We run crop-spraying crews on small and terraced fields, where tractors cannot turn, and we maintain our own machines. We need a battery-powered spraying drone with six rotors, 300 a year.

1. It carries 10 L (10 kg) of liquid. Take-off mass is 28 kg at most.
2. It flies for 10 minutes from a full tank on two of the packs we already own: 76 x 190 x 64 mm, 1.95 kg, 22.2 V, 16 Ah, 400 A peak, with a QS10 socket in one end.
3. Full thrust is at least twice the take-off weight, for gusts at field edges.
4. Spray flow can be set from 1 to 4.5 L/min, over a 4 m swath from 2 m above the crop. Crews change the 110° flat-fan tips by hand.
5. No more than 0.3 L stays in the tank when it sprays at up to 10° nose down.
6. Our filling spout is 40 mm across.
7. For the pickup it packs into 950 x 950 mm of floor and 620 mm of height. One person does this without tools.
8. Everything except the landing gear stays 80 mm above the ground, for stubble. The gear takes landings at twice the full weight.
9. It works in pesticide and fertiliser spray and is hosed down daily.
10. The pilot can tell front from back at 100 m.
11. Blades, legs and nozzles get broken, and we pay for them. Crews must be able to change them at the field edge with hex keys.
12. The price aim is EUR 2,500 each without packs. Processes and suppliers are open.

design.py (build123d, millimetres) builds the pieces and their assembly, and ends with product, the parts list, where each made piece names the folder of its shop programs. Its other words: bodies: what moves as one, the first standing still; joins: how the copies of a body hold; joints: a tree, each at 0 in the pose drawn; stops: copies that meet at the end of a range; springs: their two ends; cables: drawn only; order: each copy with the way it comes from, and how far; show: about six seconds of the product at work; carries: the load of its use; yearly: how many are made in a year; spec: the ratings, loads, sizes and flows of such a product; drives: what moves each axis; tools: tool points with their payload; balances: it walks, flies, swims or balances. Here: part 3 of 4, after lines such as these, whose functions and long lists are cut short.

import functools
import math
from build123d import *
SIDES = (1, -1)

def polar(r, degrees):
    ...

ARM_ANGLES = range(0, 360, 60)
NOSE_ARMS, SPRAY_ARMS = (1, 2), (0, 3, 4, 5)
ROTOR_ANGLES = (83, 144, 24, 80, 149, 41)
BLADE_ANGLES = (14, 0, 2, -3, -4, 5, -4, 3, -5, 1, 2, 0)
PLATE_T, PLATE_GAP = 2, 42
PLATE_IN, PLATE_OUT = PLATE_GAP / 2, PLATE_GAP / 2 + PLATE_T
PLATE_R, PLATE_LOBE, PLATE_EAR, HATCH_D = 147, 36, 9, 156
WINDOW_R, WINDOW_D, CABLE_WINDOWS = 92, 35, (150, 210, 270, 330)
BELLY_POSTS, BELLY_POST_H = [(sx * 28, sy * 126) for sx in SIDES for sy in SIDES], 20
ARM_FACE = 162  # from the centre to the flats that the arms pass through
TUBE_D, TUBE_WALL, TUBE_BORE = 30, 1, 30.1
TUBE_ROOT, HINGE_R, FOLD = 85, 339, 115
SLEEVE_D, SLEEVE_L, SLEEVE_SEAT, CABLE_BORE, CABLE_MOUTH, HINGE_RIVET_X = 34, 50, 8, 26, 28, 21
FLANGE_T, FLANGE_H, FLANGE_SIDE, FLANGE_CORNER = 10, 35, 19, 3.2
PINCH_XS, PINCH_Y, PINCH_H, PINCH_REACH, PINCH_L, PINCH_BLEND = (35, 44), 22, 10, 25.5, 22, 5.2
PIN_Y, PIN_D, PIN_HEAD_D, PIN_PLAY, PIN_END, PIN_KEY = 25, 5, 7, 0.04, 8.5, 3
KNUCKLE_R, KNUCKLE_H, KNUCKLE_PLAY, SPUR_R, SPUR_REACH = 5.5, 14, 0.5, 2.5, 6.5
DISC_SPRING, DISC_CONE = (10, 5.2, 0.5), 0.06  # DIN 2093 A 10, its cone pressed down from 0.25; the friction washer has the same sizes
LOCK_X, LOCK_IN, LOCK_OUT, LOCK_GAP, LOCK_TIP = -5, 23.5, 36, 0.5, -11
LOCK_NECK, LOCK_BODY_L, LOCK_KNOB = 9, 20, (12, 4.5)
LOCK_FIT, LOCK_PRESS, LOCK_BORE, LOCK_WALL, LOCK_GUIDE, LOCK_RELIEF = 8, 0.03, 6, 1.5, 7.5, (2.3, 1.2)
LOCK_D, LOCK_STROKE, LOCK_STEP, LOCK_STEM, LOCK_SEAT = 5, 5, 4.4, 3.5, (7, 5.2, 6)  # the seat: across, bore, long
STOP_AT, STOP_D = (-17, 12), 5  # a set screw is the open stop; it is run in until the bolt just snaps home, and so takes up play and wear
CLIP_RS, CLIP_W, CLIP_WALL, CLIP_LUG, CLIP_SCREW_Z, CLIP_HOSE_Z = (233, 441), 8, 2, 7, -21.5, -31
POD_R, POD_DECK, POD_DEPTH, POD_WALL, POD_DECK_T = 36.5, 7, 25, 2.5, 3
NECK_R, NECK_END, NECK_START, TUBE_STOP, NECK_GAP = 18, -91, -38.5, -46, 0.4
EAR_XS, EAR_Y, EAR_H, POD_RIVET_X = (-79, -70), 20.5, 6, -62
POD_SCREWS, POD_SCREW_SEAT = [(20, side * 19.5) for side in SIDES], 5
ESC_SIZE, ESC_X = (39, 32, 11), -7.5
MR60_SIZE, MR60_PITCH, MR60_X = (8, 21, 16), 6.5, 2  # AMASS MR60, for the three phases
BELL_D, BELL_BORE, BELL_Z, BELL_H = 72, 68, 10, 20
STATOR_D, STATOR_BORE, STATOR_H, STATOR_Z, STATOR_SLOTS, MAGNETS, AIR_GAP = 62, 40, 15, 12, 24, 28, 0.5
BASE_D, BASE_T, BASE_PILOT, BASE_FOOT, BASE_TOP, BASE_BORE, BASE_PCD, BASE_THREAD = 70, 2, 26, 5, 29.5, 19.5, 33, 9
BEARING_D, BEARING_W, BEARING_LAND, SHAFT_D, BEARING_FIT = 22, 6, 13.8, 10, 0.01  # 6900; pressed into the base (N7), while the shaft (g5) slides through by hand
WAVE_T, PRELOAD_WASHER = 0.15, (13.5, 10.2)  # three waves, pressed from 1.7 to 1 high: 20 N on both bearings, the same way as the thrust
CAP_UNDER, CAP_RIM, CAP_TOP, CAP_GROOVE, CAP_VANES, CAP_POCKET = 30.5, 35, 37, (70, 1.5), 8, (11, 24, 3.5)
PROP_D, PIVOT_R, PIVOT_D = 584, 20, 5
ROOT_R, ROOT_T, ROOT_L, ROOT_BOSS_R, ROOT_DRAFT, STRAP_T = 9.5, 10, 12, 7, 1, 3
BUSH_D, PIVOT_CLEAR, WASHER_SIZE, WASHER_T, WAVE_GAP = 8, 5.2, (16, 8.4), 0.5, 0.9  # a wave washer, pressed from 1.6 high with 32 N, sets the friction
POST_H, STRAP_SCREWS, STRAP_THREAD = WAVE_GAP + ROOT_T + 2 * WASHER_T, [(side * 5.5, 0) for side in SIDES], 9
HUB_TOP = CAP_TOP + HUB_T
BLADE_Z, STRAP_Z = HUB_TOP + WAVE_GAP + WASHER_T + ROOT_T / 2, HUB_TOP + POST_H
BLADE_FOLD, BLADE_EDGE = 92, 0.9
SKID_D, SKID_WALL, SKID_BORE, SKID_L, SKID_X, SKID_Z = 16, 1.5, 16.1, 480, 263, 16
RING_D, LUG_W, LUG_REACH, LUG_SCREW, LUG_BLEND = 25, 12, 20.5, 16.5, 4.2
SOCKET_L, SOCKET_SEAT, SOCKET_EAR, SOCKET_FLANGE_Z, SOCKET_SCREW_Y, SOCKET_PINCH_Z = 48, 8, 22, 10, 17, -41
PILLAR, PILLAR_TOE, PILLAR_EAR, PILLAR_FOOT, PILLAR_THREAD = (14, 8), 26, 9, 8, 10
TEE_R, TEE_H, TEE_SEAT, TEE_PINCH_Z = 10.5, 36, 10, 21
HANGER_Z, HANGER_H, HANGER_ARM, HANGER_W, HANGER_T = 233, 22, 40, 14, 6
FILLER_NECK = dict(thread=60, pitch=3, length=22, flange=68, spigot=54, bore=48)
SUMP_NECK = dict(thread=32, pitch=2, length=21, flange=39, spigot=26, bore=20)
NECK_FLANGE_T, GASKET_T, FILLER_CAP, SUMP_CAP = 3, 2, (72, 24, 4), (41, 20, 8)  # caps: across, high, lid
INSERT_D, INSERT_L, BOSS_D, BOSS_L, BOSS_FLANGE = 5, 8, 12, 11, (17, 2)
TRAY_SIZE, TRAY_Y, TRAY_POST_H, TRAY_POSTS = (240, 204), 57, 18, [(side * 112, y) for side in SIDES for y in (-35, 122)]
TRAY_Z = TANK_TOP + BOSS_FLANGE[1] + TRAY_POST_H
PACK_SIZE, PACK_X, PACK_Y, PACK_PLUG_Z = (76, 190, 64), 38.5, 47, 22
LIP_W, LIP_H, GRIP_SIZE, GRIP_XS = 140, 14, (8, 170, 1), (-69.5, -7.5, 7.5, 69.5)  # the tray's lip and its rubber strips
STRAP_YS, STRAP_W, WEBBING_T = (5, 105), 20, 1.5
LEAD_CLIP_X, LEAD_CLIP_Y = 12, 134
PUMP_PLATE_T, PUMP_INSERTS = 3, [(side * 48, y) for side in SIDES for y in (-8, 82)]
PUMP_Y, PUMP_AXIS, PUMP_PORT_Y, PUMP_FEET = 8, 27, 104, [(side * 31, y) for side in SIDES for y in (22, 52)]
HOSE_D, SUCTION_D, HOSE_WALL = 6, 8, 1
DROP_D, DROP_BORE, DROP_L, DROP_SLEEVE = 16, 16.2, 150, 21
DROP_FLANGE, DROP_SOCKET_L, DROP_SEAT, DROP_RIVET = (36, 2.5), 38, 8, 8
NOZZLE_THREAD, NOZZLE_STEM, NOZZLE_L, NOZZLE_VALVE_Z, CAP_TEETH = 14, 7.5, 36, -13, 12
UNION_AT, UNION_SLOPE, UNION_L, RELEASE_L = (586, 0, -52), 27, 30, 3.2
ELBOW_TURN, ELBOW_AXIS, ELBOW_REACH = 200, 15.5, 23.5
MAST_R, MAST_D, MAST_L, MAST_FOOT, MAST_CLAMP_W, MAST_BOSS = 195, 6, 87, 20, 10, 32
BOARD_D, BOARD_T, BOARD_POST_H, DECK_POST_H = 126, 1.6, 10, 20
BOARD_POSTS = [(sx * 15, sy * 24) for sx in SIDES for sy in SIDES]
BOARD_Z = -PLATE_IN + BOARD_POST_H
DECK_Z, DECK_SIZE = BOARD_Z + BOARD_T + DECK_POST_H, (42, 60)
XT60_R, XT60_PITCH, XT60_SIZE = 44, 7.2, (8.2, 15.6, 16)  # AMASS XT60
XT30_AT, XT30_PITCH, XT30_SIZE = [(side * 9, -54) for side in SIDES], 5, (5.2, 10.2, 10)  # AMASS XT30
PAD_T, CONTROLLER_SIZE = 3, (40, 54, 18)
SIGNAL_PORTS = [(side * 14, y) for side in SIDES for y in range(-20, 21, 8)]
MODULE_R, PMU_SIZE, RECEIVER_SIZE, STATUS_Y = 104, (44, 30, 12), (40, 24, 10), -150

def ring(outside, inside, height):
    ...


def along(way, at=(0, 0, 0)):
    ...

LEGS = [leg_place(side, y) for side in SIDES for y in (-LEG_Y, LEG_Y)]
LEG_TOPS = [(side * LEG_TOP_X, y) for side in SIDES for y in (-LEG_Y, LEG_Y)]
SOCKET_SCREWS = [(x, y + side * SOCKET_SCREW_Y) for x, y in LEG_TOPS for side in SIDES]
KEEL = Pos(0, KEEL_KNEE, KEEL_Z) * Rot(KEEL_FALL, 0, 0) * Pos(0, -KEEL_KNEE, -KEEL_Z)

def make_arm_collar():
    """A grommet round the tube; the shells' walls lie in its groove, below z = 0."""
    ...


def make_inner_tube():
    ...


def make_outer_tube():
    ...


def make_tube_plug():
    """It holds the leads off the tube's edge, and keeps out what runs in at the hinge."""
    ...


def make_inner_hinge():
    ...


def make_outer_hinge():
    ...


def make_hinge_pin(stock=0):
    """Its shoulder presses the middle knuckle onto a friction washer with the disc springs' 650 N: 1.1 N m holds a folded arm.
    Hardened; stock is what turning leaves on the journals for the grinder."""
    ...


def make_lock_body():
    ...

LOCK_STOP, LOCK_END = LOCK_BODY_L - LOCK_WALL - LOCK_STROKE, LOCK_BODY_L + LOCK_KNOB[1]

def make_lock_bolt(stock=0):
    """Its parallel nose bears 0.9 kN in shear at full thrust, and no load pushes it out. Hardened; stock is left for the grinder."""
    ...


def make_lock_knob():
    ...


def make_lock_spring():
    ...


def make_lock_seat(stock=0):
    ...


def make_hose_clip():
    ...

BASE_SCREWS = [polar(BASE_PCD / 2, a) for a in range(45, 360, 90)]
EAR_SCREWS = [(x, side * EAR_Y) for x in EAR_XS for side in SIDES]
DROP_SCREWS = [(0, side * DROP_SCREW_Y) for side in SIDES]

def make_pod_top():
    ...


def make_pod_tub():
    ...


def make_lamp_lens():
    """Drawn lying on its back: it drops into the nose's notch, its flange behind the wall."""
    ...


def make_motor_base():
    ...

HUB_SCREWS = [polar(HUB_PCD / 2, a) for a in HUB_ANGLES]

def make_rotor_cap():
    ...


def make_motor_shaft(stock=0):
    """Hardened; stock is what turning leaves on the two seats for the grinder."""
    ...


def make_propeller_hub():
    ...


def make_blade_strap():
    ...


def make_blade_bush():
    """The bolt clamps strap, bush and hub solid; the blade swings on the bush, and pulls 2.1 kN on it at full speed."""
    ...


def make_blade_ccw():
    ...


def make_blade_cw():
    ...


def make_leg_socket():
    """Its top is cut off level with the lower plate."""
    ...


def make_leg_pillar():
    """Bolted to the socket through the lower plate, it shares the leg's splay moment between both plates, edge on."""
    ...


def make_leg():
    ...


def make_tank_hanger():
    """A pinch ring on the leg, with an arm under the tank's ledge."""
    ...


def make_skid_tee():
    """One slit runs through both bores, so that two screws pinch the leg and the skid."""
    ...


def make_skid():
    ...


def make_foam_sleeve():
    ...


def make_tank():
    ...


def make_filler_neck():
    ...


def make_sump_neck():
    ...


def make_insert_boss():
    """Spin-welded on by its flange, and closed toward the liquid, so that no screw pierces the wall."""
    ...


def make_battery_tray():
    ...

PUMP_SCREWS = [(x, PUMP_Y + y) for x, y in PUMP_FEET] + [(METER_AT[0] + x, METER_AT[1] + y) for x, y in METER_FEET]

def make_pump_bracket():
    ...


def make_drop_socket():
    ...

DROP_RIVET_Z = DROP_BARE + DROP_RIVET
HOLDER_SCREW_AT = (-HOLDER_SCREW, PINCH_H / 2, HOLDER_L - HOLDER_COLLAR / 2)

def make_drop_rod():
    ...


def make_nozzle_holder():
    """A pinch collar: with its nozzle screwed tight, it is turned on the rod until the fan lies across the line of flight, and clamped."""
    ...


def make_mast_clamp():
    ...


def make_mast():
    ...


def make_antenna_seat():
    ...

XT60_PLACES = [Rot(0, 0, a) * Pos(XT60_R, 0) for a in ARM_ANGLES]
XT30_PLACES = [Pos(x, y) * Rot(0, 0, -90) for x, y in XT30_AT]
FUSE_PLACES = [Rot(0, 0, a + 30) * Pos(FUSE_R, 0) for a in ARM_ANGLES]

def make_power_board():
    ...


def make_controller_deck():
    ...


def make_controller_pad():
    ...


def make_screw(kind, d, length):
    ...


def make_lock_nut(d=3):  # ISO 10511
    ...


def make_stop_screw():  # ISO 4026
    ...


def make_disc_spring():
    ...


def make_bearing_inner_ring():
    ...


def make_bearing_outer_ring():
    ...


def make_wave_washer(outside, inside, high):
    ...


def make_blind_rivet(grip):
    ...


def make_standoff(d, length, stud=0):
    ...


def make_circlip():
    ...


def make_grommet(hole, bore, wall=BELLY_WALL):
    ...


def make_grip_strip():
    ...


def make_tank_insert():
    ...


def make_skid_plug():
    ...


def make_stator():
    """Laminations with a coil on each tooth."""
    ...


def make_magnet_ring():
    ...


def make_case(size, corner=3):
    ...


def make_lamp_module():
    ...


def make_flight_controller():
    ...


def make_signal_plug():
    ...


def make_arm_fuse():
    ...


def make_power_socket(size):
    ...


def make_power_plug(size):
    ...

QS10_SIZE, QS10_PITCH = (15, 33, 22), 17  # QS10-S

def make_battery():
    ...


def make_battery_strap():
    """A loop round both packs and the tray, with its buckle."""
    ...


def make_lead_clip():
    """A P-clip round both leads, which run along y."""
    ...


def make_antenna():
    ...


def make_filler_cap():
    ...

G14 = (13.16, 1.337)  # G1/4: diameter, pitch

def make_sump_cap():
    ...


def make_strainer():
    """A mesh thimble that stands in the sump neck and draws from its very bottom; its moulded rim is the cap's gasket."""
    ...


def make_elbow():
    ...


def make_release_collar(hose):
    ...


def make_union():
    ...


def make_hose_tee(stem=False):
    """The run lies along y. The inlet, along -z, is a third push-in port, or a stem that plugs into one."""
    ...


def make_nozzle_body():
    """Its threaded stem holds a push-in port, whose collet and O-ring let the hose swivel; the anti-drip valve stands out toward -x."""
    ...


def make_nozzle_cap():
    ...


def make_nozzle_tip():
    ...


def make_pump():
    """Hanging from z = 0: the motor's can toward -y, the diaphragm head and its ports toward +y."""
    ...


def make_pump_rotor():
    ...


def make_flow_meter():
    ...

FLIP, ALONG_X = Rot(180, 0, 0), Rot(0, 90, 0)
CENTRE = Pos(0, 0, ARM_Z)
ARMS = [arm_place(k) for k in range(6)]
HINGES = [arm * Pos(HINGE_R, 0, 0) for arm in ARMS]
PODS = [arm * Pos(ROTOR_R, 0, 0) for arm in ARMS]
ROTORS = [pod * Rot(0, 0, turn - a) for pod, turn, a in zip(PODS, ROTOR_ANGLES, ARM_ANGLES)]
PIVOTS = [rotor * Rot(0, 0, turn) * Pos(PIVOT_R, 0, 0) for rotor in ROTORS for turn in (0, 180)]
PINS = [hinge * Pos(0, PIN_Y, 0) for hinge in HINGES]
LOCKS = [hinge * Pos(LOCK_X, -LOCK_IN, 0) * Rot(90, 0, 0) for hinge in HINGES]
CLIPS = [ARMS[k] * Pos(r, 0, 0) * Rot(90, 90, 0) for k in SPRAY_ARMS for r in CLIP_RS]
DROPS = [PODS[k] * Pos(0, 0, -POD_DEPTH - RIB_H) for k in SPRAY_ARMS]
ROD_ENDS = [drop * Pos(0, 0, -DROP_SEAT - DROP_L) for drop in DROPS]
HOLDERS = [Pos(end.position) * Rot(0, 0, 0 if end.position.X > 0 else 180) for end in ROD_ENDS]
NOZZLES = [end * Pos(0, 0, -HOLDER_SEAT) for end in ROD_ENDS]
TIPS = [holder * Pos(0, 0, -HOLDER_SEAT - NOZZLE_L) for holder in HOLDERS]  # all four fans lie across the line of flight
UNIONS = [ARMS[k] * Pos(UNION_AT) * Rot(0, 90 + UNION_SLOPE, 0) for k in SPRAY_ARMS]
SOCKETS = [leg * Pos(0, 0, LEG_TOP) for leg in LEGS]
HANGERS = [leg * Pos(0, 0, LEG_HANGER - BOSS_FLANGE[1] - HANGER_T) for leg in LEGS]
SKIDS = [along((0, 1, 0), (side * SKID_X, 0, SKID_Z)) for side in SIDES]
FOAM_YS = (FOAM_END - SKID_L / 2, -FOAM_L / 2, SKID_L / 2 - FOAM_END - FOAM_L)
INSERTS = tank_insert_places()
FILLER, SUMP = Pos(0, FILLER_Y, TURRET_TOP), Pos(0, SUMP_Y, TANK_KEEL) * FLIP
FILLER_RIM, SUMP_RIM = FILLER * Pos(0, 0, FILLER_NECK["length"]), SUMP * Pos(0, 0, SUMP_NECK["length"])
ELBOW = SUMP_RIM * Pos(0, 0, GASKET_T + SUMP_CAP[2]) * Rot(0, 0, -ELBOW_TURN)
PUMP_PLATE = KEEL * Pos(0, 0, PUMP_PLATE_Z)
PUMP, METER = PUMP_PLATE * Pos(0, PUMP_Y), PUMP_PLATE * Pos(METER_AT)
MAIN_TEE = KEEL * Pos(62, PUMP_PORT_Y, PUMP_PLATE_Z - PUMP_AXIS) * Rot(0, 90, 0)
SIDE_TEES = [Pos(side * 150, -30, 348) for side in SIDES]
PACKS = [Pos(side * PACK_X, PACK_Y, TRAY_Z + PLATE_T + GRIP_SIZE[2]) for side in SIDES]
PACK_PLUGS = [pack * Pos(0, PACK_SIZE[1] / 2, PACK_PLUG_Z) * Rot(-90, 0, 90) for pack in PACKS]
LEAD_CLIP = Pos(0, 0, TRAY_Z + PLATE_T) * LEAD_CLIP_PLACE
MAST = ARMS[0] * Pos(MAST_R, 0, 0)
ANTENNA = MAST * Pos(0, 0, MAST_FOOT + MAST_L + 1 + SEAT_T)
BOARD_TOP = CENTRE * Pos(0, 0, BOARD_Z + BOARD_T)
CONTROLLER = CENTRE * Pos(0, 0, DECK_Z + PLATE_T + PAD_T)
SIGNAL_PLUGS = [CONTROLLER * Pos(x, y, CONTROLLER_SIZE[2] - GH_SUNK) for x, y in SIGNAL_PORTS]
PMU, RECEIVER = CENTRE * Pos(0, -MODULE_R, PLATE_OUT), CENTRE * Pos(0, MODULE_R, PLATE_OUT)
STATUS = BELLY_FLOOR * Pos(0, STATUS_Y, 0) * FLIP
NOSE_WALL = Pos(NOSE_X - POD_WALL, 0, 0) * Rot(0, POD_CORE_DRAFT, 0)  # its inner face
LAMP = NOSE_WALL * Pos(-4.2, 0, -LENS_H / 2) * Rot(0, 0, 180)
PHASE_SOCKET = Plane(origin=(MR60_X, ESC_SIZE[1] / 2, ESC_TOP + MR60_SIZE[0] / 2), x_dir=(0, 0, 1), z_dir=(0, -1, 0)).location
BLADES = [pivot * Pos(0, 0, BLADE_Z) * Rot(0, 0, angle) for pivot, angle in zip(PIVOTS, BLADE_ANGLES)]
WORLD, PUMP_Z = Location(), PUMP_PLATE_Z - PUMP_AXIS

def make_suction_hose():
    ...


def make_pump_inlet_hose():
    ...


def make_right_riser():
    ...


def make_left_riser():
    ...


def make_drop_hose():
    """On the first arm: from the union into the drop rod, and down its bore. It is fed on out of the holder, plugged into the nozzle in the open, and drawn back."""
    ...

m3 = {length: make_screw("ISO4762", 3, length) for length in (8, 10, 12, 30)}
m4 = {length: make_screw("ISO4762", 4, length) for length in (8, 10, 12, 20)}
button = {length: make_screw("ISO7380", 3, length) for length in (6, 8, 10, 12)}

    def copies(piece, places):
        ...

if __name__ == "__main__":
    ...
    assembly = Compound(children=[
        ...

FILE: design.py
        CENTRE * Pos(0, 0, PLATE_IN) * make_grommet(HATCH_D, HATCH_D - 3, PLATE_T),  # Hatch trim
        *copies(make_grommet(WINDOW_D, 28, PLATE_T), [CENTRE * Pos(*polar(WINDOW_R, a), -PLATE_OUT) for a in CABLE_WINDOWS]),  # Plate grommet
        *copies(make_arm_collar(), [arm * Pos(ARM_FACE + 0.1, 0, 0) * ALONG_X for arm in ARMS]),  # Arm collar

        *copies(make_inner_tube(), [arm * Pos(TUBE_ROOT, 0, 0) * ALONG_X for arm in ARMS]),  # Inner tube
        *copies(make_tube_plug(), [arm * Plane.YZ.offset(TUBE_ROOT).location for arm in ARMS]),  # Tube plug
        *copies(make_outer_tube(), [hinge * Pos(SLEEVE_SEAT, 0, 0) * ALONG_X for hinge in HINGES]),  # Outer tube
        *copies(make_inner_hinge(), [HINGES[k] for k in SPRAY_ARMS]),  # Inner hinge
        *copies(make_inner_hinge(), [HINGES[k] for k in NOSE_ARMS]),  # Red inner hinge
        *copies(make_outer_hinge(), [HINGES[k] for k in SPRAY_ARMS]),  # Outer hinge
        *copies(make_outer_hinge(), [HINGES[k] for k in NOSE_ARMS]),  # Red outer hinge
        *copies(m3[10], [hinge * Pos(side * x, PINCH_Y, PINCH_H / 2) for hinge in HINGES for side in (-1, 1) for x in PINCH_XS]),  # Hinge screw
        *copies(make_blind_rivet((SLEEVE_D - TUBE_D) / 2 + TUBE_WALL), [hinge * Pos(side * HINGE_RIVET_X, 0, SLEEVE_D / 2) for hinge in HINGES for side in (-1, 1)]),  # Hinge rivet
        *copies(make_hinge_pin(), PINS),  # Hinge pin
        *copies(ring(*DISC_SPRING), [pin * Pos(0, 0, -KNUCKLE_H / 2) * FLIP for pin in PINS]),  # Friction washer
        *copies(make_disc_spring(), [pin * FLIP * Pos(0, 0, FLANGE_H / 2 + i * DISC_SPRING[2]) for pin in PINS for i in (0, 1)]),  # Disc spring
        *copies(make_lock_nut(PIN_D), [pin * FLIP * Pos(0, 0, FLANGE_H / 2 + 2 * DISC_SPRING[2] + DISC_CONE) for pin in PINS]),  # Pin nut
        *copies(make_lock_body(), LOCKS),  # Lock body
        *copies(make_lock_bolt(), LOCKS),  # Lock bolt
        *copies(make_lock_spring(), [lock * Pos(0, 0, LOCK_GUIDE) for lock in LOCKS]),  # Lock spring
        *copies(make_lock_knob(), [lock * Pos(0, 0, LOCK_BODY_L) for lock in LOCKS]),  # Lock knob
        *copies(make_lock_seat(), [lock * Pos(0, 0, -LOCK_GAP) for lock in LOCKS]),  # Lock seat
        *copies(make_stop_screw(), [hinge * Pos(FLANGE_T, *STOP_AT) * ALONG_X for hinge in HINGES]),  # Stop screw
        *copies(make_hose_clip(), CLIPS),  # Hose clip
        *copies(button[12], [clip * Pos(CLIP_LUG / 2, CLIP_SCREW_Z, 0) * ALONG_X for clip in CLIPS]),  # Clip screw
        *copies(make_lock_nut(), [clip * Pos(-CLIP_LUG / 2, CLIP_SCREW_Z, 0) * ALONG_X * FLIP for clip in CLIPS]),  # Clip nut

        *copies(make_pod_top(), PODS),  # Pod top
        *copies(make_pod_tub(), PODS),  # Pod tub
        *copies(m3[12], [pod * Pos(x, y, EAR_H) for pod in PODS for x, y in EAR_SCREWS]),  # Pod clamp screw
        *copies(m3[10], [pod * Pos(x, y, -POD_SCREW_SEAT) * FLIP for pod in PODS for x, y in POD_SCREWS]),  # Pod screw
        *copies(make_blind_rivet(NECK_R - TUBE_D / 2 + TUBE_WALL), [pod * Pos(POD_RIVET_X, 0, NECK_R) for pod in PODS]),  # Pod rivet
        *copies(make_lamp_lens(), [pod * NOSE_WALL * Rot(90, 90, 0) for pod in PODS]),  # Lamp lens
        *copies(make_lamp_module(), [pod * LAMP for pod in PODS]),  # Arm lamp
        *copies(make_case(ESC_SIZE), [pod * Pos(ESC_X, 0, POD_WALL - POD_DEPTH) for pod in PODS]),  # Motor controller
        *copies(make_power_socket(MR60_SIZE), [pod * PHASE_SOCKET for pod in PODS]),  # Phase socket
        *copies(make_power_plug(MR60_SIZE), [pod * PHASE_SOCKET * Pos(0, 0, MR60_SIZE[2]) for pod in PODS]),  # Phase plug
        *copies(make_motor_base(), PODS),  # Motor base
        *copies(m3[10], [pod * Pos(x, y, POD_DECK - POD_DECK_T) * FLIP for pod in PODS for x, y in BASE_SCREWS]),  # Base screw
        *copies(make_stator(), [pod * Pos(0, 0, STATOR_Z) for pod in PODS]),  # Stator

        *copies(make_bearing_outer_ring(), [pod * Pos(0, 0, z) for pod in PODS for z in (BASE_FOOT, BASE_TOP - BEARING_W)]),  # Bearing outer ring
        *copies(make_bearing_inner_ring(), [pod * Pos(0, 0, z) for pod in PODS for z in (BASE_FOOT, BASE_TOP - BEARING_W)]),  # Bearing inner ring
        *copies(make_motor_shaft(), ROTORS),  # Motor shaft
        *copies(make_wave_washer(*PRELOAD_WASHER, CAP_UNDER - BASE_TOP), [rotor * Pos(0, 0, BASE_TOP) for rotor in ROTORS]),  # Preload washer
        *copies(make_circlip(), [rotor * Pos(0, 0, BASE_FOOT - 1) for rotor in ROTORS]),  # Shaft circlip
        *copies(make_rotor_cap(), ROTORS),  # Rotor cap
        *copies(make_magnet_ring(), [rotor * Pos(0, 0, BELL_Z) for rotor in ROTORS]),  # Magnet ring

        *copies(make_propeller_hub(), [rotor * Pos(0, 0, CAP_TOP) for rotor in ROTORS]),  # Propeller hub
        *copies(button[12], [rotor * Pos(x, y, HUB_TOP) for rotor in ROTORS for x, y in HUB_SCREWS]),  # Hub screw
        *copies(make_blade_strap(), [rotor * Pos(0, 0, STRAP_Z) for rotor in ROTORS]),  # Blade strap
        *copies(button[10], [rotor * Pos(x, y, STRAP_Z + STRAP_T) for rotor in ROTORS for x, y in STRAP_SCREWS]),  # Strap screw
        *copies(make_screw("ISO7380", PIVOT_D, 20), [pivot * Pos(0, 0, STRAP_Z + STRAP_T) for pivot in PIVOTS]),  # Blade bolt
        *copies(make_blade_bush(), [pivot * Pos(0, 0, HUB_TOP) for pivot in PIVOTS]),  # Blade bush
        *copies(make_wave_washer(*WASHER_SIZE, WAVE_GAP), [pivot * Pos(0, 0, HUB_TOP) for pivot in PIVOTS]),  # Wave washer
        *copies(ring(*WASHER_SIZE, WASHER_T), [pivot * Pos(0, 0, z) for pivot in PIVOTS for z in (HUB_TOP + WAVE_GAP, STRAP_Z - WASHER_T)]),  # Blade washer
        *copies(make_blade_ccw(), [blade for i, blade in enumerate(BLADES) if i // 2 % 2 == 0]),  # Blade CCW
        *copies(make_blade_cw(), [blade for i, blade in enumerate(BLADES) if i // 2 % 2]),  # Blade CW

        *copies(make_drop_socket(), DROPS),  # Drop socket
        *copies(m3[8], [drop * Pos(x, y, -DROP_FLANGE[1]) * FLIP for drop in DROPS for x, y in DROP_SCREWS]),  # Drop screw
        *copies(make_drop_rod(), ROD_ENDS),  # Drop rod
        *copies(make_blind_rivet((DROP_SLEEVE - DROP_D) / 2 + TUBE_WALL), [end * Pos(-DROP_SLEEVE / 2, 0, DROP_RIVET_Z) * Rot(0, -90, 0) for end in ROD_ENDS]),  # Drop rivet
        *copies(make_nozzle_holder(), HOLDERS),  # Nozzle holder
        *copies(m3[10], [holder * Pos(HOLDER_SCREW_AT) * Rot(-90, 0, 0) for holder in HOLDERS]),  # Holder screw
        *copies(make_nozzle_body(), NOZZLES),  # Nozzle body
        *copies(make_release_collar(HOSE_D), [nozzle * Pos(0, 0, NOZZLE_STEM) for nozzle in NOZZLES]),  # Nozzle collar
        *copies(make_nozzle_cap(), [nozzle * Pos(0, 0, -NOZZLE_L) for nozzle in NOZZLES]),  # Nozzle cap
        *copies(make_nozzle_tip(), TIPS),  # Nozzle tip
        *copies(make_union(), UNIONS),  # Hose union
        *copies(make_release_collar(HOSE_D), [union * turn * Pos(0, 0, UNION_L / 2) for union in UNIONS for turn in (Location(), FLIP)]),  # Union collar

        *copies(make_leg_socket(), SOCKETS),  # Leg socket
        *copies(make_leg_pillar(), [CENTRE * Pos(x, y, -PLATE_IN) for x, y in LEG_TOPS]),  # Leg pillar
        *copies(m4[20], [CENTRE * Pos(x, y, PILLAR_FOOT - PLATE_IN) for x, y in SOCKET_SCREWS]),  # Socket screw
        *copies(m4[10], [CENTRE * Pos(x, y, PLATE_OUT) for x, y in LEG_TOPS]),  # Pillar screw
        *copies(m3[12], [socket * Pos(-LUG_SCREW, LUG_W / 2, SOCKET_PINCH_Z) * Rot(-90, 0, 0) for socket in SOCKETS]),  # Socket pinch screw
        *copies(make_leg(), [leg * Pos(0, 0, TEE_SEAT) for leg in LEGS]),  # Leg
        *copies(make_tank_hanger(), HANGERS),  # Tank hanger
        *copies(m3[12], [hanger * Pos(LUG_SCREW, LUG_W / 2, HANGER_H / 2) * Rot(-90, 0, 0) for hanger in HANGERS]),  # Hanger pinch screw
        *copies(m4[12], [hanger * Pos(-HANGER_ARM, 0, 0) * FLIP for hanger in HANGERS]),  # Tank screw
        *copies(make_skid_tee(), LEGS),  # Skid tee
        *copies(m3[12], [leg * Pos(LUG_W / 2, side * LUG_SCREW, TEE_PINCH_Z) * ALONG_X for leg in LEGS for side in SIDES]),  # Tee screw
        *copies(make_skid(), [skid * Pos(0, 0, -SKID_L / 2) for skid in SKIDS]),  # Skid
        *copies(make_foam_sleeve(), [skid * Pos(0, 0, y) for skid in SKIDS for y in FOAM_YS]),  # Foam sleeve
        *copies(make_skid_plug(), [skid * turn * Pos(0, 0, SKID_L / 2) for skid in SKIDS for turn in (FLIP, Location())]),  # Skid plug

        Location() * make_tank(),  # Tank
        *copies(make_insert_boss(), INSERTS),  # Insert boss
        *copies(make_tank_insert(), [place * Pos(0, 0, BOSS_FLANGE[1]) for place in INSERTS]),  # Tank insert
        FILLER * make_filler_neck(),  # Filler neck
        FILLER_RIM * ring(FILLER_NECK["thread"] + 0.1, FILLER_NECK["bore"], GASKET_T + 0.3),  # Filler gasket
        FILLER_RIM * make_filler_cap(),  # Filler cap
        SUMP * make_sump_neck(),  # Sump neck
        SUMP_RIM * make_strainer(),  # Strainer
        SUMP_RIM * make_sump_cap(),  # Sump cap
        ELBOW * make_elbow(),  # Outlet elbow
        ELBOW * Pos(ELBOW_REACH, 0, ELBOW_AXIS) * ALONG_X * make_release_collar(SUCTION_D),  # Elbow collar
        PUMP_PLATE * make_pump_bracket(),  # Pump bracket
        *copies(m4[10], [PUMP_PLATE * Pos(x, y) * FLIP for x, y in PUMP_INSERTS]),  # Pump bracket screw
        PUMP * make_pump(),  # Pump
        PUMP * along((0, 1, 0), (0, 0, -PUMP_AXIS)) * make_pump_rotor(),  # Pump rotor
        METER * make_flow_meter(),  # Flow meter
        *copies(button[6], [PUMP_PLATE * Pos(x, y, -3) * FLIP for x, y in PUMP_SCREWS]),  # Pump screw
        MAIN_TEE * make_hose_tee(stem=True),  # Main hose tee
        *copies(make_hose_tee(), SIDE_TEES),  # Side hose tee
        WORLD * make_suction_hose(),  # Suction hose
        WORLD * make_pump_inlet_hose(),  # Pump inlet hose
        WORLD * make_right_riser(),  # Right riser
        WORLD * make_left_riser(),  # Left riser
        *copies(make_drop_hose(), [Rot(0, 0, ARM_ANGLES[k]) for k in SPRAY_ARMS]),  # Drop hose
        *copies(make_standoff(4, TRAY_POST_H, 8), [Pos(x, y, TRAY_Z - TRAY_POST_H) for x, y in TRAY_POSTS]),  # Tray standoff
        Pos(0, 0, TRAY_Z) * make_battery_tray(),  # Battery tray
        *copies(m4[8], [Pos(x, y, TRAY_Z + PLATE_T) for x, y in TRAY_POSTS]),  # Tray screw
        *copies(make_grip_strip(), [Pos(x, PACK_Y, TRAY_Z + PLATE_T) for x in GRIP_XS]),  # Grip strip
        *copies(make_battery(), PACKS),  # Battery
        *copies(make_battery_strap(), [Pos(0, y, TRAY_Z) for y in STRAP_YS]),  # Battery strap
        *copies(make_power_plug(QS10_SIZE), PACK_PLUGS),  # Battery plug
        LEAD_CLIP * make_lead_clip(),  # Lead clip
        LEAD_CLIP * Pos(LEAD_CLIP_X, 0, 2) * button[10],  # Lead clip screw
        LEAD_CLIP * Pos(LEAD_CLIP_X, 0, -PLATE_T) * FLIP * make_lock_nut(),  # Lead clip nut

        *copies(make_standoff(3, BOARD_POST_H), [CENTRE * Pos(x, y, -PLATE_IN) for x, y in BOARD_POSTS]),  # Board standoff
        *copies(button[6], [CENTRE * Pos(x, y, -PLATE_OUT) * FLIP for x, y in BOARD_POSTS]),  # Board screw
        CENTRE * Pos(0, 0, BOARD_Z) * make_power_board(),  # Power board
        *copies(make_power_socket(XT60_SIZE), [BOARD_TOP * place for place in XT60_PLACES]),  # Arm socket
        *copies(make_arm_fuse(), [BOARD_TOP * place for place in FUSE_PLACES]),  # Arm fuse
        *copies(make_power_plug(XT60_SIZE), [BOARD_TOP * place * Pos(0, 0, XT60_SIZE[2]) for place in XT60_PLACES]),  # Arm plug
        *copies(make_power_socket(XT30_SIZE), [BOARD_TOP * place for place in XT30_PLACES]),  # Accessory socket
        *copies(make_power_plug(XT30_SIZE), [BOARD_TOP * place * Pos(0, 0, XT30_SIZE[2]) for place in XT30_PLACES]),  # Accessory plug
        *copies(make_standoff(3, DECK_POST_H, 6), [BOARD_TOP * Pos(x, y) for x, y in BOARD_POSTS]),  # Deck standoff
        CENTRE * Pos(0, 0, DECK_Z) * make_controller_deck(),  # Controller deck
        *copies(button[6], [CENTRE * Pos(x, y, DECK_Z + PLATE_T) for x, y in BOARD_POSTS]),  # Deck screw
        CONTROLLER * Pos(0, 0, -PAD_T) * make_controller_pad(),  # Controller pad
        CONTROLLER * make_flight_controller(),  # Flight controller
        *copies(make_signal_plug(), SIGNAL_PLUGS),  # Signal plug
        PMU * make_case(PMU_SIZE),  # Power module
        RECEIVER * make_case(RECEIVER_SIZE),  # Receiver
        STATUS * make_case((26, 20, 7)),  # Status lamp
        MAST * make_mast_clamp(),  # Mast clamp
        MAST * Pos(0, -PINCH_Y, PINCH_H / 2) * m3[10],  # Mast screw
        MAST * Pos(0, 0, MAST_FOOT) * make_mast(),  # Mast
        MAST * Pos(0, 0, MAST_FOOT + MAST_L) * make_antenna_seat(),  # Antenna seat
        ANTENNA * make_antenna(),  # Antenna
    ])


# ======== The product
def xyz(place, *point):
    return [round(v, 3) for v in (place * Pos(*point) if point else place).position]


def way(place, *direction):
    return [round(v, 5) + 0 for v in (place * Pos(*direction)).position - place.position]


def one(name, i=0):
    return f"{name}-{i + 1}"


def each(name, count, group=0):
    """The copies of one arm, leg or other group that has this many."""
    return [one(name, group * count + i) for i in range(count)]


def hinge_name(half, k):
    return one(f"Red {half} hinge", NOSE_ARMS.index(k)) if k in NOSE_ARMS else one(f"{half.title()} hinge", SPRAY_ARMS.index(k))


def blade_name(k, i):
    return one("Blade CW" if k % 2 else "Blade CCW", k // 2 * 2 + i)


def made(folder, material, finish, **more):
    return {"folder": folder, "material": material, "finish": finish, **more}


def bought(name, material, finish, grams, **more):
    return {"bought": name, "material": material, "finish": finish, "grams": grams, **more}


def standard(name, finish="stainless steel"):
    return {"bought": name, "finish": finish}


def thread(male, d, pitch, start, end):
    return {"male": male, "d": d, "pitch": pitch, "from": [0, 0, start], "to": [0, 0, end]}


def cap_thread(size, neck):
    return thread(False, neck["thread"], neck["pitch"], GASKET_T + size[2] - size[1], 0)


def neck_thread(neck):
    return thread(True, neck["thread"], neck["pitch"], neck["length"], NECK_FLANGE_T + 2 * neck["pitch"])


ALU, BLACK, RED, CARBON, PAINTED = "aluminium 6061-T6", "#17171a anodised", "#b8281e anodised", "#26262a anodised", "#17171a paint"
MOTOR = "brushless outrunner motor kit 6215, 180 KV, 24 slots, 28 poles, 50 V 55 A peak"
PUMP_UNIT = "brushless motor 48 V 60 W with diaphragm pump head and controller, 5 L/min, 3.5 bar, IP67"
NOZZLE = "spray nozzle M14 x 1 with 6 mm push-in inlet, 10 bar, diaphragm anti-drip valve, quarter-turn cap and flat-fan tip 110-04"
CONTROLLER_UNIT = "potted FOC speed controller 12S 80 A, with MR60 phase socket and 5 V lamp output"
SEALS = ("Nose seal-1", "Tail seal-1", *each("Flank seal", 2), *each("Mirrored flank seal", 2))
UNION, ELBOW_UNIT = "push-in straight union, 6 mm tube, 10 bar", "push-in elbow G1/4 with captive seal, 8 mm tube, 10 bar"
PIECES = {
    "Lower plate": made("lower_plate", ALU, CARBON), "Upper plate": made("upper_plate", ALU, CARBON),
    "Root saddle": made("root_saddle", ALU, BLACK), "Root cap": made("root_cap", ALU, BLACK),
    "Cover bracket": made("cover_bracket", "aluminium 5052-H32", "aluminium"),
    "Cover": made("cover", "ASA", "#f4f4f8 plastic"), "Lower shell": made("lower_shell", "ASA", "#f4f4f8 plastic"),
    "Arm collar": made("arm_collar", "rubber EPDM", "black rubber"), "Leg boot": made("leg_boot", "foam", "black rubber"), "Tube plug": made("tube_plug", "foam", "black rubber"),
    "Inner tube": made("inner_tube", ALU, CARBON), "Outer tube": made("outer_tube", ALU, CARBON),
    "Inner hinge": made("inner_hinge", ALU, BLACK), "Red inner hinge": made("inner_hinge", ALU, RED),
    "Outer hinge": made("outer_hinge", ALU, BLACK), "Red outer hinge": made("outer_hinge", ALU, RED),
    "Hinge pin": made("hinge_pin", "stainless steel 420", "stainless steel", threads=[thread(True, PIN_D, 0.8, -FLANGE_H / 2 - PIN_END, -FLANGE_H / 2)]),
    "Lock body": made("lock_body", "stainless steel 303", "stainless steel"), "Lock seat": made("lock_seat", "stainless steel 420", "stainless steel"),
    "Lock bolt": made("lock_bolt", "stainless steel 420", "stainless steel", threads=[thread(True, 3, 0.5, LOCK_END, LOCK_BODY_L)]),
    "Lock knob": made("lock_knob", "stainless steel 303", "stainless steel", threads=[thread(False, 3, 0.5, 0, LOCK_KNOB[1])]),
    "Lock spring": made("lock_spring", "stainless steel 304", "stainless steel"),
    "Hose clip": made("hose_clip", "PA6", "black plastic"),
    "Pod top": made("pod_top", "aluminium A380", PAINTED), "Pod tub": made("pod_tub", "aluminium A380", PAINTED),
    "Lamp lens": made("lamp_lens", "PC", "#e6e6e6 plastic"),
    "Motor base": made("motor_base", ALU, BLACK), "Rotor cap": made("rotor_cap", ALU, BLACK), "Motor shaft": made("motor_shaft", "stainless steel 420", "stainless steel"),
    "Propeller hub": made("propeller_hub", "aluminium 7075-T6", BLACK), "Blade strap": made("blade_strap", "aluminium 7075-T6", BLACK),
    "Blade bush": made("blade_bush", "stainless steel 303", "stainless steel"),
    "Blade CCW": made("blade_ccw", "PA6-GF30", "#2c2e34 plastic"), "Blade CW": made("blade_cw", "PA6-GF30", "#2c2e34 plastic"),
    "Drop socket": made("drop_socket", ALU, BLACK), "Drop rod": made("drop_rod", ALU, CARBON), "Nozzle holder": made("nozzle_holder", ALU, BLACK),
    "Leg socket": made("leg_socket", ALU, BLACK), "Leg pillar": made("leg_pillar", ALU, BLACK), "Leg": made("leg", ALU, CARBON), "Tank hanger": made("tank_hanger", ALU, BLACK),
    "Skid tee": made("skid_tee", ALU, BLACK), "Skid": made("skid", ALU, "aluminium"), "Foam sleeve": made("foam_sleeve", "foam", "black rubber"),
    "Tank": made("tank", "HDPE", "#eeece8 plastic"), "Insert boss": made("insert_boss", "HDPE", "#eeece8 plastic"),
    "Filler neck": made("filler_neck", "HDPE", "#eeece8 plastic", threads=[neck_thread(FILLER_NECK)]),
    "Sump neck": made("sump_neck", "HDPE", "#eeece8 plastic", threads=[neck_thread(SUMP_NECK)]),
    "Pump bracket": made("pump_bracket", ALU, BLACK), "Battery tray": made("battery_tray", "aluminium 5052-H32", CARBON),
    "Power board": made("power_board", "FR4", "black plastic"), "Controller deck": made("controller_deck", "phenolic laminate", "black plastic"),
    "Controller pad": made("controller_pad", "foam", "grey rubber"),
    "Mast clamp": made("mast_clamp", ALU, BLACK), "Mast": made("mast", "aluminium 7075-T6", CARBON), "Antenna seat": made("antenna_seat", ALU, BLACK),

    # Every screw and knob that runs in a metal thread is set with medium thread locker, which the joins leave out
    **{name: standard("ISO4762 M3x8") for name in ("Saddle screw", "Drop screw")},
    **{name: standard("ISO4762 M3x10") for name in ("Hinge screw", "Pod screw", "Base screw", "Mast screw", "Holder screw")},
    **{name: standard("ISO4762 M3x12") for name in ("Pod clamp screw", "Socket pinch screw", "Hanger pinch screw", "Tee screw")},
    **{name: standard("ISO4762 M4x10") for name in ("Pillar screw", "Pump bracket screw")},
    **{name: standard("ISO7380 M3x6") for name in ("Cover screw", "Pump screw", "Board screw", "Deck screw")},
    **{name: standard("ISO7380 M3x10") for name in ("Strap screw", "Lead clip screw")},
    **{name: standard("ISO7380 M3x12") for name in ("Hub screw", "Clip screw")},
    **{name: standard("ISO10511 M3") for name in ("Clip nut", "Lead clip nut")},
    "Blade bolt": standard("ISO7380 M5x20", "blackened steel"), "Socket screw": standard("ISO4762 M4x20"), "Tank insert": standard("INSERT M4x8", "brass"),
    "Root screw": standard("ISO4762 M3x30"),  # tightened to 0.6 N m, which grips the tube and does not dent it
    "Tank screw": standard("ISO4762 M4x12"), "Tray screw": standard("ISO4762 M4x8", "blackened steel"), "Shell screw": standard("ISO7380 M3x8"),
    "Root dowel": standard("ISO2338 3x8"), "Cover nut": standard("CLINCH M3"), "Pin nut": standard("ISO7040 M5"), "Stop screw": standard("ISO4026 M5x10", "blackened steel"),
    "Bearing outer ring": standard("BEARING 6900"), "Bearing inner ring": standard("BEARING 6900"),
    **{name: bought("sealed blind rivet 3.2 x 8, ISO 15973", "aluminium AlMg3.5", "aluminium", 0.3, set=True) for name in ("Bracket rivet", "Hinge rivet", "Drop rivet")},
    "Pod rivet": bought("sealed blind rivet 3.2 x 9.5, ISO 15973", "aluminium AlMg3.5", "aluminium", 0.4, set=True),
    "Disc spring": bought("disc spring DIN 2093 A, 10 x 5.2 x 0.5, 325 N, stainless", "stainless spring steel 301", "stainless steel", 0.22, flexible=True),
    "Friction washer": bought("phenolic friction washer 5.2 x 10 x 0.5", "phenolic laminate", "black plastic", 0.04),
    "Preload washer": bought("wave spring washer 10.2 x 13.5 x 0.15, 1.7 high, 20 N at 1.0", "stainless spring steel 301", "stainless steel", 0.07, flexible=True),
    "Wave washer": bought("wave spring washer 8.4 x 16 x 0.15, 1.6 high, 32 N at 0.9", "stainless spring steel 301", "stainless steel", 0.17, flexible=True),
    "Blade washer": bought("nylon washer 8.4 x 16 x 0.5", "PA6", "black plastic", 0.1),
    "Shaft circlip": bought("shaft circlip DIN 471 10 x 1, groove 9.6 x 1.1", "spring steel", "blackened steel", 0.4),
    "Shell standoff": bought("hexagon standoff M3 x 20, female-female, aluminium", ALU, "aluminium", 1.1, threads=[thread(False, 3, 0.5, 0, BELLY_POST_H)]),
    "Board standoff": bought("hexagon standoff M3 x 10, female-female, brass", "brass", "brass", 1.7, threads=[thread(False, 3, 0.5, 0, BOARD_POST_H)]),
    "Deck standoff": bought("male-female hexagon standoff M3 x 20 + 6, brass", "brass", "brass", 4, threads=[thread(False, 3, 0.5, DECK_POST_H, DECK_POST_H - 10), thread(True, 3, 0.5, 0, -6)]),
    "Tray standoff": bought("male-female hexagon standoff M4 x 18 + 8, aluminium", ALU, BLACK, 2.3, threads=[thread(False, 4, 0.7, TRAY_POST_H, TRAY_POST_H - 10), thread(True, 4, 0.7, 0, -8)]),
    "Lead grommet": bought("rubber grommet for a 10 mm hole, 10 x 6.5, 1.5 mm panel", "rubber EPDM", "black rubber", 0.5),
    **{name: bought("blind rubber grommet for a 16 mm hole, 1.5 mm panel", "rubber EPDM", "black rubber", 1.3) for name in ("Antenna grommet", "Pump grommet")},
    "Hatch trim": bought("rubber edge trim, U-section for 2 mm sheet, 490 long", "rubber EPDM", "black rubber", 8),
    **{name: bought("self-adhesive closed-cell EPDM T-section sealing strip 6 x 2.3, white", "foam", "white rubber", 0.3) for name in ("Nose seal", "Tail seal", "Flank seal", "Mirrored flank seal")},
    "Grip strip": bought("self-adhesive anti-slip rubber strip 8 x 170 x 1", "rubber EPDM", "black rubber", 1.6),
    "Plate grommet": bought("rubber grommet for a 35 mm hole in 2 mm sheet, 35 x 28", "rubber EPDM", "black rubber", 3),
    "Lead clip": bought("nylon P-clip for twin cable 13 x 6.5", "PA6", "black plastic", 0.8),
    "Skid plug": bought("ribbed tube plug for round tube 16 x 1.5", "LDPE", "black plastic", 1.7),
    "Stator": bought(MOTOR, "electrical steel and copper", "copper", 175), "Magnet ring": bought(MOTOR, "steel and NdFeB", PAINTED, 110),
    "Motor controller": bought(CONTROLLER_UNIT, "epoxy", "black plastic", 38), "Phase socket": bought(CONTROLLER_UNIT, "PA6", "yellow plastic", 4),
    "Phase plug": bought("MR60 plug, 3 poles, 60 A", "PA6", "yellow plastic", 4),
    "Arm lamp": bought("potted LED navigation lamp module 5 V 1 W", "FR4", "white plastic", 2),
    "Nozzle body": bought(NOZZLE, "acetal (POM)", "black plastic", 28, threads=[thread(True, NOZZLE_THREAD, 1, NOZZLE_STEM, 0)]), "Nozzle collar": bought(NOZZLE, "acetal (POM)", "#3c50c8 plastic", 0.3),
    "Nozzle cap": bought(NOZZLE, "acetal (POM)", "#3cc49a plastic", 8), "Nozzle tip": bought(NOZZLE, "acetal (POM)", "#3cc49a plastic", 1.3),
    "Hose union": bought(UNION, "PBT", "black plastic", 4), "Union collar": bought(UNION, "acetal (POM)", "#3c50c8 plastic", 0.3),
    "Outlet elbow": bought(ELBOW_UNIT, "PBT", "black plastic", 20, threads=[thread(True, *G14, 0, -7)]), "Elbow collar": bought(ELBOW_UNIT, "acetal (POM)", "#3c50c8 plastic", 0.4),
    "Main hose tee": bought("push-in tee with 8 mm plug-in stem, 6 mm tube, 10 bar", "PBT", "black plastic", 9), "Side hose tee": bought("push-in tee, 6 mm tube, 10 bar", "PBT", "black plastic", 7),
    **{name: bought(f"polyurethane hose {d} x {d - 2 * HOSE_WALL}, 10 bar", "TPU", "clear", grams, tube=d, flexible=True) for name, d, grams in (
        ("Suction hose", SUCTION_D, 8), ("Pump inlet hose", SUCTION_D, 2.4), ("Right riser", HOSE_D, 6.5), ("Left riser", HOSE_D, 10.5), ("Drop hose", HOSE_D, 3.4))},
    "Filler cap": bought("vented tank cap M60 x 3", "PP", "#f4f2f6 plastic", 34, threads=[cap_thread(FILLER_CAP, FILLER_NECK)]),
    "Filler gasket": bought("flat cap gasket 60 x 48", "rubber EPDM", "black rubber", 2.5),
    "Sump cap": bought("tank outlet cap M32 x 2 with G1/4 port", "PP", "#f4f2f6 plastic", 14, threads=[cap_thread(SUMP_CAP, SUMP_NECK), thread(False, *G14, GASKET_T + SUMP_CAP[2], GASKET_T)]),
    "Strainer": bought("suction strainer, 50 mesh, with moulded gasket rim", "rubber EPDM", "grey rubber", 4),
    "Pump": bought(PUMP_UNIT, "PA6-GF30", "black plastic", 320), "Pump rotor": bought(PUMP_UNIT, "steel", PAINTED, 70),
    "Flow meter": bought("turbine flow meter 0.3 to 6 L/min, 5 V, 8 mm push-in ports", "acetal (POM)", "white plastic", 28),
    "Battery": bought("lithium polymer pack 6S 22.2 V 16 Ah 25C, 400 A, with protection board, thermistor and QS10 socket", "lithium polymer", "#202024 plastic", 1950),
    "Battery strap": bought("hook-and-loop battery strap 20 x 550 with buckle", "fabric", "black rubber", 12),
    "Battery plug": bought("QS10-S anti-spark plug, 180 A, 400 A peak", "PA6", "black plastic", 34),
    "Arm fuse": bought("surface-mount board fuse 60 A, 75 V DC", "epoxy", "white plastic", 1.2),
    "Arm socket": bought("XT60 board socket, 60 A", "PA6", "yellow plastic", 3.5), "Arm plug": bought("XT60 plug, 60 A", "PA6", "yellow plastic", 3.5),
    "Accessory socket": bought("XT30 board socket, 30 A", "PA6", "yellow plastic", 1), "Accessory plug": bought("XT30 plug, 30 A", "PA6", "yellow plastic", 1),
    "Flight controller": bought("agricultural flight controller 5 V 2 W, with gyroscopes, accelerometers and barometer", "aluminium", "grey paint", 56),
    "Signal plug": bought("keyed signal plug, JST GH, 5 ways", "PA6", "white plastic", 0.3),
    "Power module": bought("power module 12S to 5 V 3 A, with voltage sensing", "aluminium", "black paint", 27),
    "Receiver": bought("2.4 GHz radio receiver 5 V 0.5 W with telemetry", "ABS", "black plastic", 14),
    "Status lamp": bought("status LED module 5 V 0.5 W", "PC", "white plastic", 8),
    "Antenna": bought("GNSS antenna with compass 5 V 0.5 W", "ASA", "white plastic", 40),
}


def put(names, direction=None, travel=0, **more):
    return {"put": [names] if isinstance(names, str) else names, **({"from": list(direction), "travel": travel} if direction else {}), **more}


def group(name, *steps):
    return {"group": name, "steps": list(steps)}


ABOVE, BELOW = (0, 0, 1), (0, 0, -1)
BODIES, JOINS, JOINTS, STOPS, SPRINGS, DRIVES = {"frame": []}, [], [], [], [], []


def parked(k):
    """Arm k ready to fold: both blades laid along its tube, and the lock's bolt pulled."""
    return {f"rotor {k + 1}": (ARM_ANGLES[k] + 90 - ROTOR_ANGLES[k] + 180) % 360 - 180, f"blade {k + 1}a": 90 - BLADE_ANGLES[2 * k], f"blade {k + 1}b": -90 - BLADE_ANGLES[2 * k + 1], f"lock {k + 1}": LOCK_STROKE}

def describe_arm(k):
    n, inner, outer = k + 1, hinge_name("inner", k), hinge_name("outer", k)
    c = lambda name: one(name, k)
    BODIES[f"arm {n}"] = [outer, *each("Hinge screw", 4, k)[2:], one("Hinge rivet", 2 * k + 1), *each("Pod clamp screw", 4, k), *each("Pod screw", 2, k), *each("Base screw", 4, k), *each("Bearing outer ring", 2, k),
                          *map(c, ("Outer tube", "Lock body", "Lock spring", "Stop screw", "Pod top", "Pod tub", "Pod rivet", "Lamp lens", "Arm lamp", "Motor controller", "Phase socket", "Phase plug", "Motor base", "Stator"))]
    BODIES[f"lock {n}"] = [c("Lock bolt"), c("Lock knob")]
    BODIES[f"rotor {n}"] = [*each("Bearing inner ring", 2, k), *each("Hub screw", 4, k), *each("Strap screw", 2, k), *each("Blade bolt", 2, k), *each("Blade washer", 4, k),
                            *each("Blade bush", 2, k), *each("Wave washer", 2, k),
                            *map(c, ("Motor shaft", "Preload washer", "Shaft circlip", "Rotor cap", "Magnet ring", "Propeller hub", "Blade strap"))]
    JOINS.extend([[c("Inner tube"), inner, "clamp"], [c("Outer tube"), outer, "clamp"], [c("Outer tube"), c("Pod top"), "clamp"], [c("Outer tube"), c("Pod tub"), "clamp"],
                  [c("Root dowel"), one("Root saddle", 2 * k), "press"], [c("Arm collar"), c("Inner tube"), "press"], [c("Tube plug"), c("Inner tube"), "press"],
                  [c("Lock body"), outer, "press"], [c("Lock seat"), inner, "press"], [c("Phase plug"), c("Phase socket"), "press"],
                  [c("Motor controller"), c("Pod tub"), "glue"], [c("Arm lamp"), c("Lamp lens"), "glue"], [c("Lamp lens"), c("Pod tub"), "glue"], [c("Stator"), c("Motor base"), "glue"], [c("Magnet ring"), c("Rotor cap"), "glue"],
                  [c("Motor shaft"), c("Rotor cap"), "press"], [c("Shaft circlip"), c("Motor shaft"), "snap"], [c("Arm socket"), "Power board-1", "solder"], [c("Arm fuse"), "Power board-1", "solder"], [c("Arm plug"), c("Arm socket"), "press"],
                  *[[c("Inner tube"), clamp, "clamp"] for clamp in each("Root saddle", 2, k) + each("Root cap", 2, k)],
                  *[[race, c("Motor base"), "press"] for race in each("Bearing outer ring", 2, k)]])
    following = (k + 1) % 6  # the folded arms nest, so they are swung in together; only the open arm is locked
    JOINTS.extend([
        {"name": f"fold {n}", "type": "hinge", "on": "frame", "moves": f"arm {n}", "at": xyz(PINS[k]), "axis": ABOVE, "range": [0, FOLD], "holds_by": [c("Lock bolt"), c("Lock seat")],
         "after": {**parked(k), **parked(following), f"fold {following + 1}": FOLD - 15}},
        {"name": f"lock {n}", "type": "slide", "on": f"arm {n}", "moves": f"lock {n}", "at": xyz(LOCKS[k], 0, 0, LOCK_GUIDE / 2), "axis": way(LOCKS[k], 0, 0, 1), "range": [0, LOCK_STROKE]},
        {"name": f"rotor {n}", "type": "hinge", "on": f"arm {n}", "moves": f"rotor {n}", "at": xyz(PODS[k], 0, 0, STATOR_Z), "axis": ABOVE}])
    STOPS.extend({"joint": f"fold {n}", "at": at, "between": [piece, inner]} for at, piece in ((0, c("Stop screw")), (FOLD, outer)))
    STOPS.extend({"joint": f"lock {n}", "at": at, "between": [c(piece), c("Lock body")]} for at, piece in ((0, "Lock knob"), (LOCK_STROKE, "Lock bolt")))
    SPRINGS.append({"copy": c("Lock spring"), "from": [f"lock {n}", xyz(LOCKS[k], 0, 0, LOCK_GUIDE)], "to": [f"arm {n}", xyz(LOCKS[k], 0, 0, LOCK_BODY_L - LOCK_WALL)]})
    DRIVES.append({"joint": f"rotor {n}", "by": [c("Stator"), c("Magnet ring")], "rated": 1.2, "peak": 2.9, "speed": 6200 * 6, "brake": False})  # 1.2 N m in hover at 28 kg, 2.6 at full thrust
    for i, letter in enumerate("ab"):
        name, ends = f"blade {n}{letter}", [end - BLADE_ANGLES[2 * k + i] for end in (-BLADE_FOLD, BLADE_FOLD)]
        BODIES[name] = [blade_name(k, i)]
        JOINTS.append({"name": name, "type": "hinge", "on": f"rotor {n}", "moves": name, "at": xyz(BLADES[2 * k + i]), "axis": ABOVE, "range": ends,
                       "holds_by": [one("Blade washer", 4 * k + 2 * i + 1), blade_name(k, i)]})
        STOPS.extend({"joint": name, "at": end, "between": [blade_name(k, i), c("Propeller hub")]} for end in ends)
    if k in SPRAY_ARMS:
        j = SPRAY_ARMS.index(k)
        BODIES[f"arm {n}"] += [one("Hose clip", 2 * j + 1), one("Clip screw", 2 * j + 1), one("Clip nut", 2 * j + 1), *each("Drop screw", 2, j), *each("Union collar", 2, j),
                               *[one(name, j) for name in ("Drop socket", "Drop rod", "Drop rivet", "Nozzle holder", "Holder screw", "Nozzle body", "Nozzle collar", "Nozzle cap", "Nozzle tip", "Hose union", "Drop hose")]]
        JOINS.extend([[one("Hose clip", 2 * j), c("Inner tube"), "clamp"], [one("Hose clip", 2 * j + 1), c("Outer tube"), "clamp"],
                      [one("Nozzle holder", j), one("Drop rod", j), "clamp"], [one("Nozzle collar", j), one("Nozzle body", j), "press"],
                      *[[collar, one("Hose union", j), "press"] for collar in each("Union collar", 2, j)], *[[one("Drop hose", j), one(end, j), "press"] for end in ("Hose union", "Nozzle body")]])


def arm_steps(k):
    """An arm is built on the bench, from its root to its pod."""
    n, c = k + 1, lambda name: one(name, k)
    out, back, left, right = (way(ARMS[k], *d) for d in ((1, 0, 0), (-1, 0, 0), (0, 1, 0), (0, -1, 0)))
    lower, upper = zip(each("Bearing outer ring", 2, k), each("Bearing inner ring", 2, k))
    j = SPRAY_ARMS.index(k) if k in SPRAY_ARMS else None
    clips = [[put(one("Hose clip", 2 * j + i), out, 170), put(one("Clip screw", 2 * j + i), left, 16), put(one("Clip nut", 2 * j + i), right, 8)] if j is not None else [] for i in (0, 1)]
    steps = [put(c("Inner tube")), put(c("Arm collar"), back, 90), put(c("Tube plug"), back, 8), *([put("Mast clamp-1", out, 150), put("Mast screw-1", ABOVE, 14)] if k == 0 else []), *clips[0],
             put(hinge_name("inner", k), out, 50), put(c("Lock seat"), right, 8), put(c("Friction washer"), left, 14), put(hinge_name("outer", k), out, 20), put(c("Hinge pin"), ABOVE, 46),
             *[put(disc, BELOW, 12) for disc in each("Disc spring", 2, k)], put(c("Pin nut"), BELOW, 10),
             group(f"lock {n}", put(c("Lock body")), put(c("Lock spring"), left, 20), put(c("Lock bolt"), left, 26), put(c("Lock knob"), right, 6)), put(f"@lock {n}", right, 20), put(c("Stop screw"), out, 45),
             put(c("Outer tube"), out, 50), put(each("Hinge screw", 4, k), ABOVE, 14), put(each("Hinge rivet", 2, k), ABOVE, 10), *clips[1],
             group(f"bell {n}", put(c("Rotor cap")), put(c("Motor shaft"), ABOVE, 40), put(c("Magnet ring"), BELOW, 32)),
             group(f"motor {n}", put(c("Motor base")), put(list(lower), BELOW, 10), put(list(upper), ABOVE, 10), put(c("Stator"), ABOVE, 24), put(c("Preload washer"), ABOVE, 6),
                   put(f"@bell {n}", ABOVE, 32), put(c("Shaft circlip"), BELOW, 6), put(c("Pod top"), BELOW, 20), put(each("Base screw", 4, k), BELOW, 14)),
             group(f"lamp {n}", put(c("Lamp lens")), put(c("Arm lamp"), back, 8)),
             group(f"tub {n}", put(c("Pod tub")), put([c("Motor controller"), c("Phase socket")], ABOVE, 26), put(f"@lamp {n}", ABOVE, 16)),
             put(f"@tub {n}", BELOW, 30), put(c("Phase plug"), path=[way(ARMS[k], 0, -9, 0), (0, 0, 30)]),  # on its loop of lead, with the motor held over the tub
             put(f"@motor {n}", ABOVE, 30), put(each("Pod screw", 2, k), BELOW, 36), put(each("Pod clamp screw", 4, k), ABOVE, 16), put(c("Pod rivet"), ABOVE, 10)]
    if j is not None:
        d = lambda name: one(name, j)
        steps += [put(d("Drop socket"), BELOW, 10), put(each("Drop screw", 2, j), BELOW, 45), put(d("Drop rod"), BELOW, 35), put(d("Drop rivet"), back, 10), put(d("Nozzle holder"), BELOW, 20),
                  put(d("Drop hose"), in_place="threaded"), put([d("Nozzle body"), d("Nozzle collar")], BELOW, 20), put(d("Nozzle tip"), BELOW, 10), put(d("Nozzle cap"), BELOW, 26, turn={"at": xyz(NOZZLES[j]), "axis": ABOVE, "angle": 90}),
                  put(d("Holder screw"), way(HOLDERS[j], 0, 1, 0), 14)]
    return [group(f"arm {n}", *steps), put(f"@arm {n}", ABOVE, 60)]


def propeller_steps(k):
    washers = each("Blade washer", 4, k)
    return [put(one("Propeller hub", k), ABOVE, 10), put(each("Hub screw", 4, k), ABOVE, 20), put(each("Blade bush", 2, k), ABOVE, 10), put(each("Wave washer", 2, k), ABOVE, 10),
            put(washers[::2], ABOVE, 10), put([blade_name(k, i) for i in (0, 1)], ABOVE, 25), put(washers[1::2], ABOVE, 10),
            put(one("Blade strap", k), ABOVE, 10), put([*each("Strap screw", 2, k), *each("Blade bolt", 2, k)], ABOVE, 18)]


def skid_steps(i):
    (front, middle, back), tees, leg = each("Foam sleeve", 3, i), each("Skid tee", 2, i), LEGS[2 * i]
    return [group(f"skid {i + 1}", put(one("Skid", i)), put(middle, (0, 1, 0), 300), put(tees[0], (0, -1, 0), 200), put(tees[1], (0, 1, 0), 200), put(front, (0, -1, 0), 110), put(back, (0, 1, 0), 110),
                  put(one("Skid plug", 2 * i), (0, -1, 0), 16), put(one("Skid plug", 2 * i + 1), (0, 1, 0), 16)),
            put(f"@skid {i + 1}", way(leg, 0, 0, -1), 35), put(each("Tee screw", 4, i), way(leg, 1, 0, 0), 16)]


for k in range(6):
    describe_arm(k)
BODIES["pump"], BODIES["filler cap"] = ["Pump rotor-1"], ["Filler cap-1", "Filler gasket-1"]
JOINTS += [{"name": "pump", "type": "hinge", "on": "frame", "moves": "pump", "at": xyz(PUMP, 0, 40, -PUMP_AXIS), "axis": way(PUMP, 0, 1, 0)},
           {"name": "filler cap", "type": "screw", "on": "frame", "moves": "filler cap", "at": xyz(FILLER_RIM), "axis": ABOVE, "pitch": FILLER_NECK["pitch"], "range": [0, 5 * 360], "comes_out": True}]
DRIVES.append({"joint": "pump", "by": ["Pump-1", "Pump rotor-1"], "rated": 0.15, "peak": 0.4, "speed": 3000 * 6, "brake": False})
HOSE_ENDS = {"Suction hose": ("Outlet elbow-1", "Flow meter-1"), "Pump inlet hose": ("Flow meter-1", "Pump-1"),
             "Right riser": ("Main hose tee-1", "Side hose tee-1"), "Left riser": ("Main hose tee-1", "Side hose tee-2")}
BELLY_GROMMETS, UNDER_KEEL = [*each("Lead grommet", 2), "Antenna grommet-1", "Pump grommet-1"], way(KEEL, *BELOW)
JOINS += [*[[one("Leg", i), one(name, i), "clamp"] for i in range(4) for name in ("Leg socket", "Tank hanger", "Skid tee")], *[[one("Skid", i // 2), one("Skid tee", i), "clamp"] for i in range(4)],
          *[[one("Foam sleeve", i), one("Skid", i // 3), "press"] for i in range(6)], *[[one("Skid plug", i), one("Skid", i // 2), "press"] for i in range(4)],
          *[[one("Cover nut", i), one("Cover bracket", i), "press"] for i in range(4)],
          *[join for i in range(len(INSERTS)) for join in ([one("Insert boss", i), "Tank-1", "weld"], [one("Tank insert", i), one("Insert boss", i), "press"])],
          *[[seal, "Lower shell-1", "glue"] for seal in (*SEALS, *each("Leg boot", 4))], *[[strip, "Battery tray-1", "glue"] for strip in each("Grip strip", len(GRIP_XS))], ["Hatch trim-1", "Upper plate-1", "snap"],
          *[[grommet, "Lower shell-1", "snap"] for grommet in BELLY_GROMMETS], *[[grommet, "Lower plate-1", "snap"] for grommet in each("Plate grommet", len(CABLE_WINDOWS))],
          ["Filler neck-1", "Tank-1", "weld"], ["Sump neck-1", "Tank-1", "weld"], ["Filler gasket-1", "Filler cap-1", "press"], ["Elbow collar-1", "Outlet elbow-1", "press"], ["Main hose tee-1", "Pump-1", "press"],
          *[[strap, pack, "tie"] for strap in each("Battery strap", 2) for pack in each("Battery", 2)],
          *[[one(plug, i), one(socket, i), "press"] for i in (0, 1) for plug, socket in (("Battery plug", "Battery"), ("Accessory plug", "Accessory socket"))],
          *[[socket, "Power board-1", "solder"] for socket in each("Accessory socket", 2)], *[[plug, "Flight controller-1", "press"] for plug in each("Signal plug", len(SIGNAL_PORTS))],
          *[[one(name), end, "press"] for name, ends in HOSE_ENDS.items() for end in ends],
          ["Controller pad-1", "Controller deck-1", "glue"], ["Flight controller-1", "Controller pad-1", "glue"], ["Power module-1", "Upper plate-1", "glue"], ["Receiver-1", "Upper plate-1", "glue"],
          ["Status lamp-1", "Lower shell-1", "glue"], ["Mast clamp-1", "Inner tube-1", "clamp"], ["Mast-1", "Mast clamp-1", "glue"], ["Antenna seat-1", "Mast-1", "glue"], ["Antenna-1", "Antenna seat-1", "glue"]]

ORDER = [
    put("Lower plate-1"), put(each("Plate grommet", len(CABLE_WINDOWS)), ABOVE, 10), put(each("Root saddle", 12), ABOVE, 25), put(each("Saddle screw", 24), BELOW, 12), put(each("Root dowel", 6), ABOVE, 25),
    put(each("Board standoff", 4), ABOVE, 12), put(each("Board screw", 4), BELOW, 10), put(each("Shell standoff", 4), BELOW, 10), put(each("Shell screw", 4), ABOVE, 12),
    group("belly", put("Lower shell-1"), put(BELLY_GROMMETS, BELOW, 10), put(list(SEALS), ABOVE, 10), put("Status lamp-1", BELOW, 10)), put("@belly", BELOW, 55), put(each("Shell screw", 4, 1), BELOW, 12),
    *[step for i, leg in enumerate(LEGS) for step in (put(one("Leg pillar", i), ABOVE, 30), put(one("Leg socket", i), way(leg, 0, 0, -1), 45), put(each("Socket screw", 2, i), ABOVE, 55),
                                                      put(one("Leg boot", i), way(leg, 0, 0, -1), 40), put(one("Leg", i), way(leg, 0, 0, -1), 45), put(one("Socket pinch screw", i), way(leg, 0, 1, 0), 16))],
    group("pump", put("Pump bracket-1"), put(["Pump-1", "Pump rotor-1"], UNDER_KEEL, 10), put("Flow meter-1", UNDER_KEEL, 10), put(each("Pump screw", 6), UNDER_KEEL, 55)),
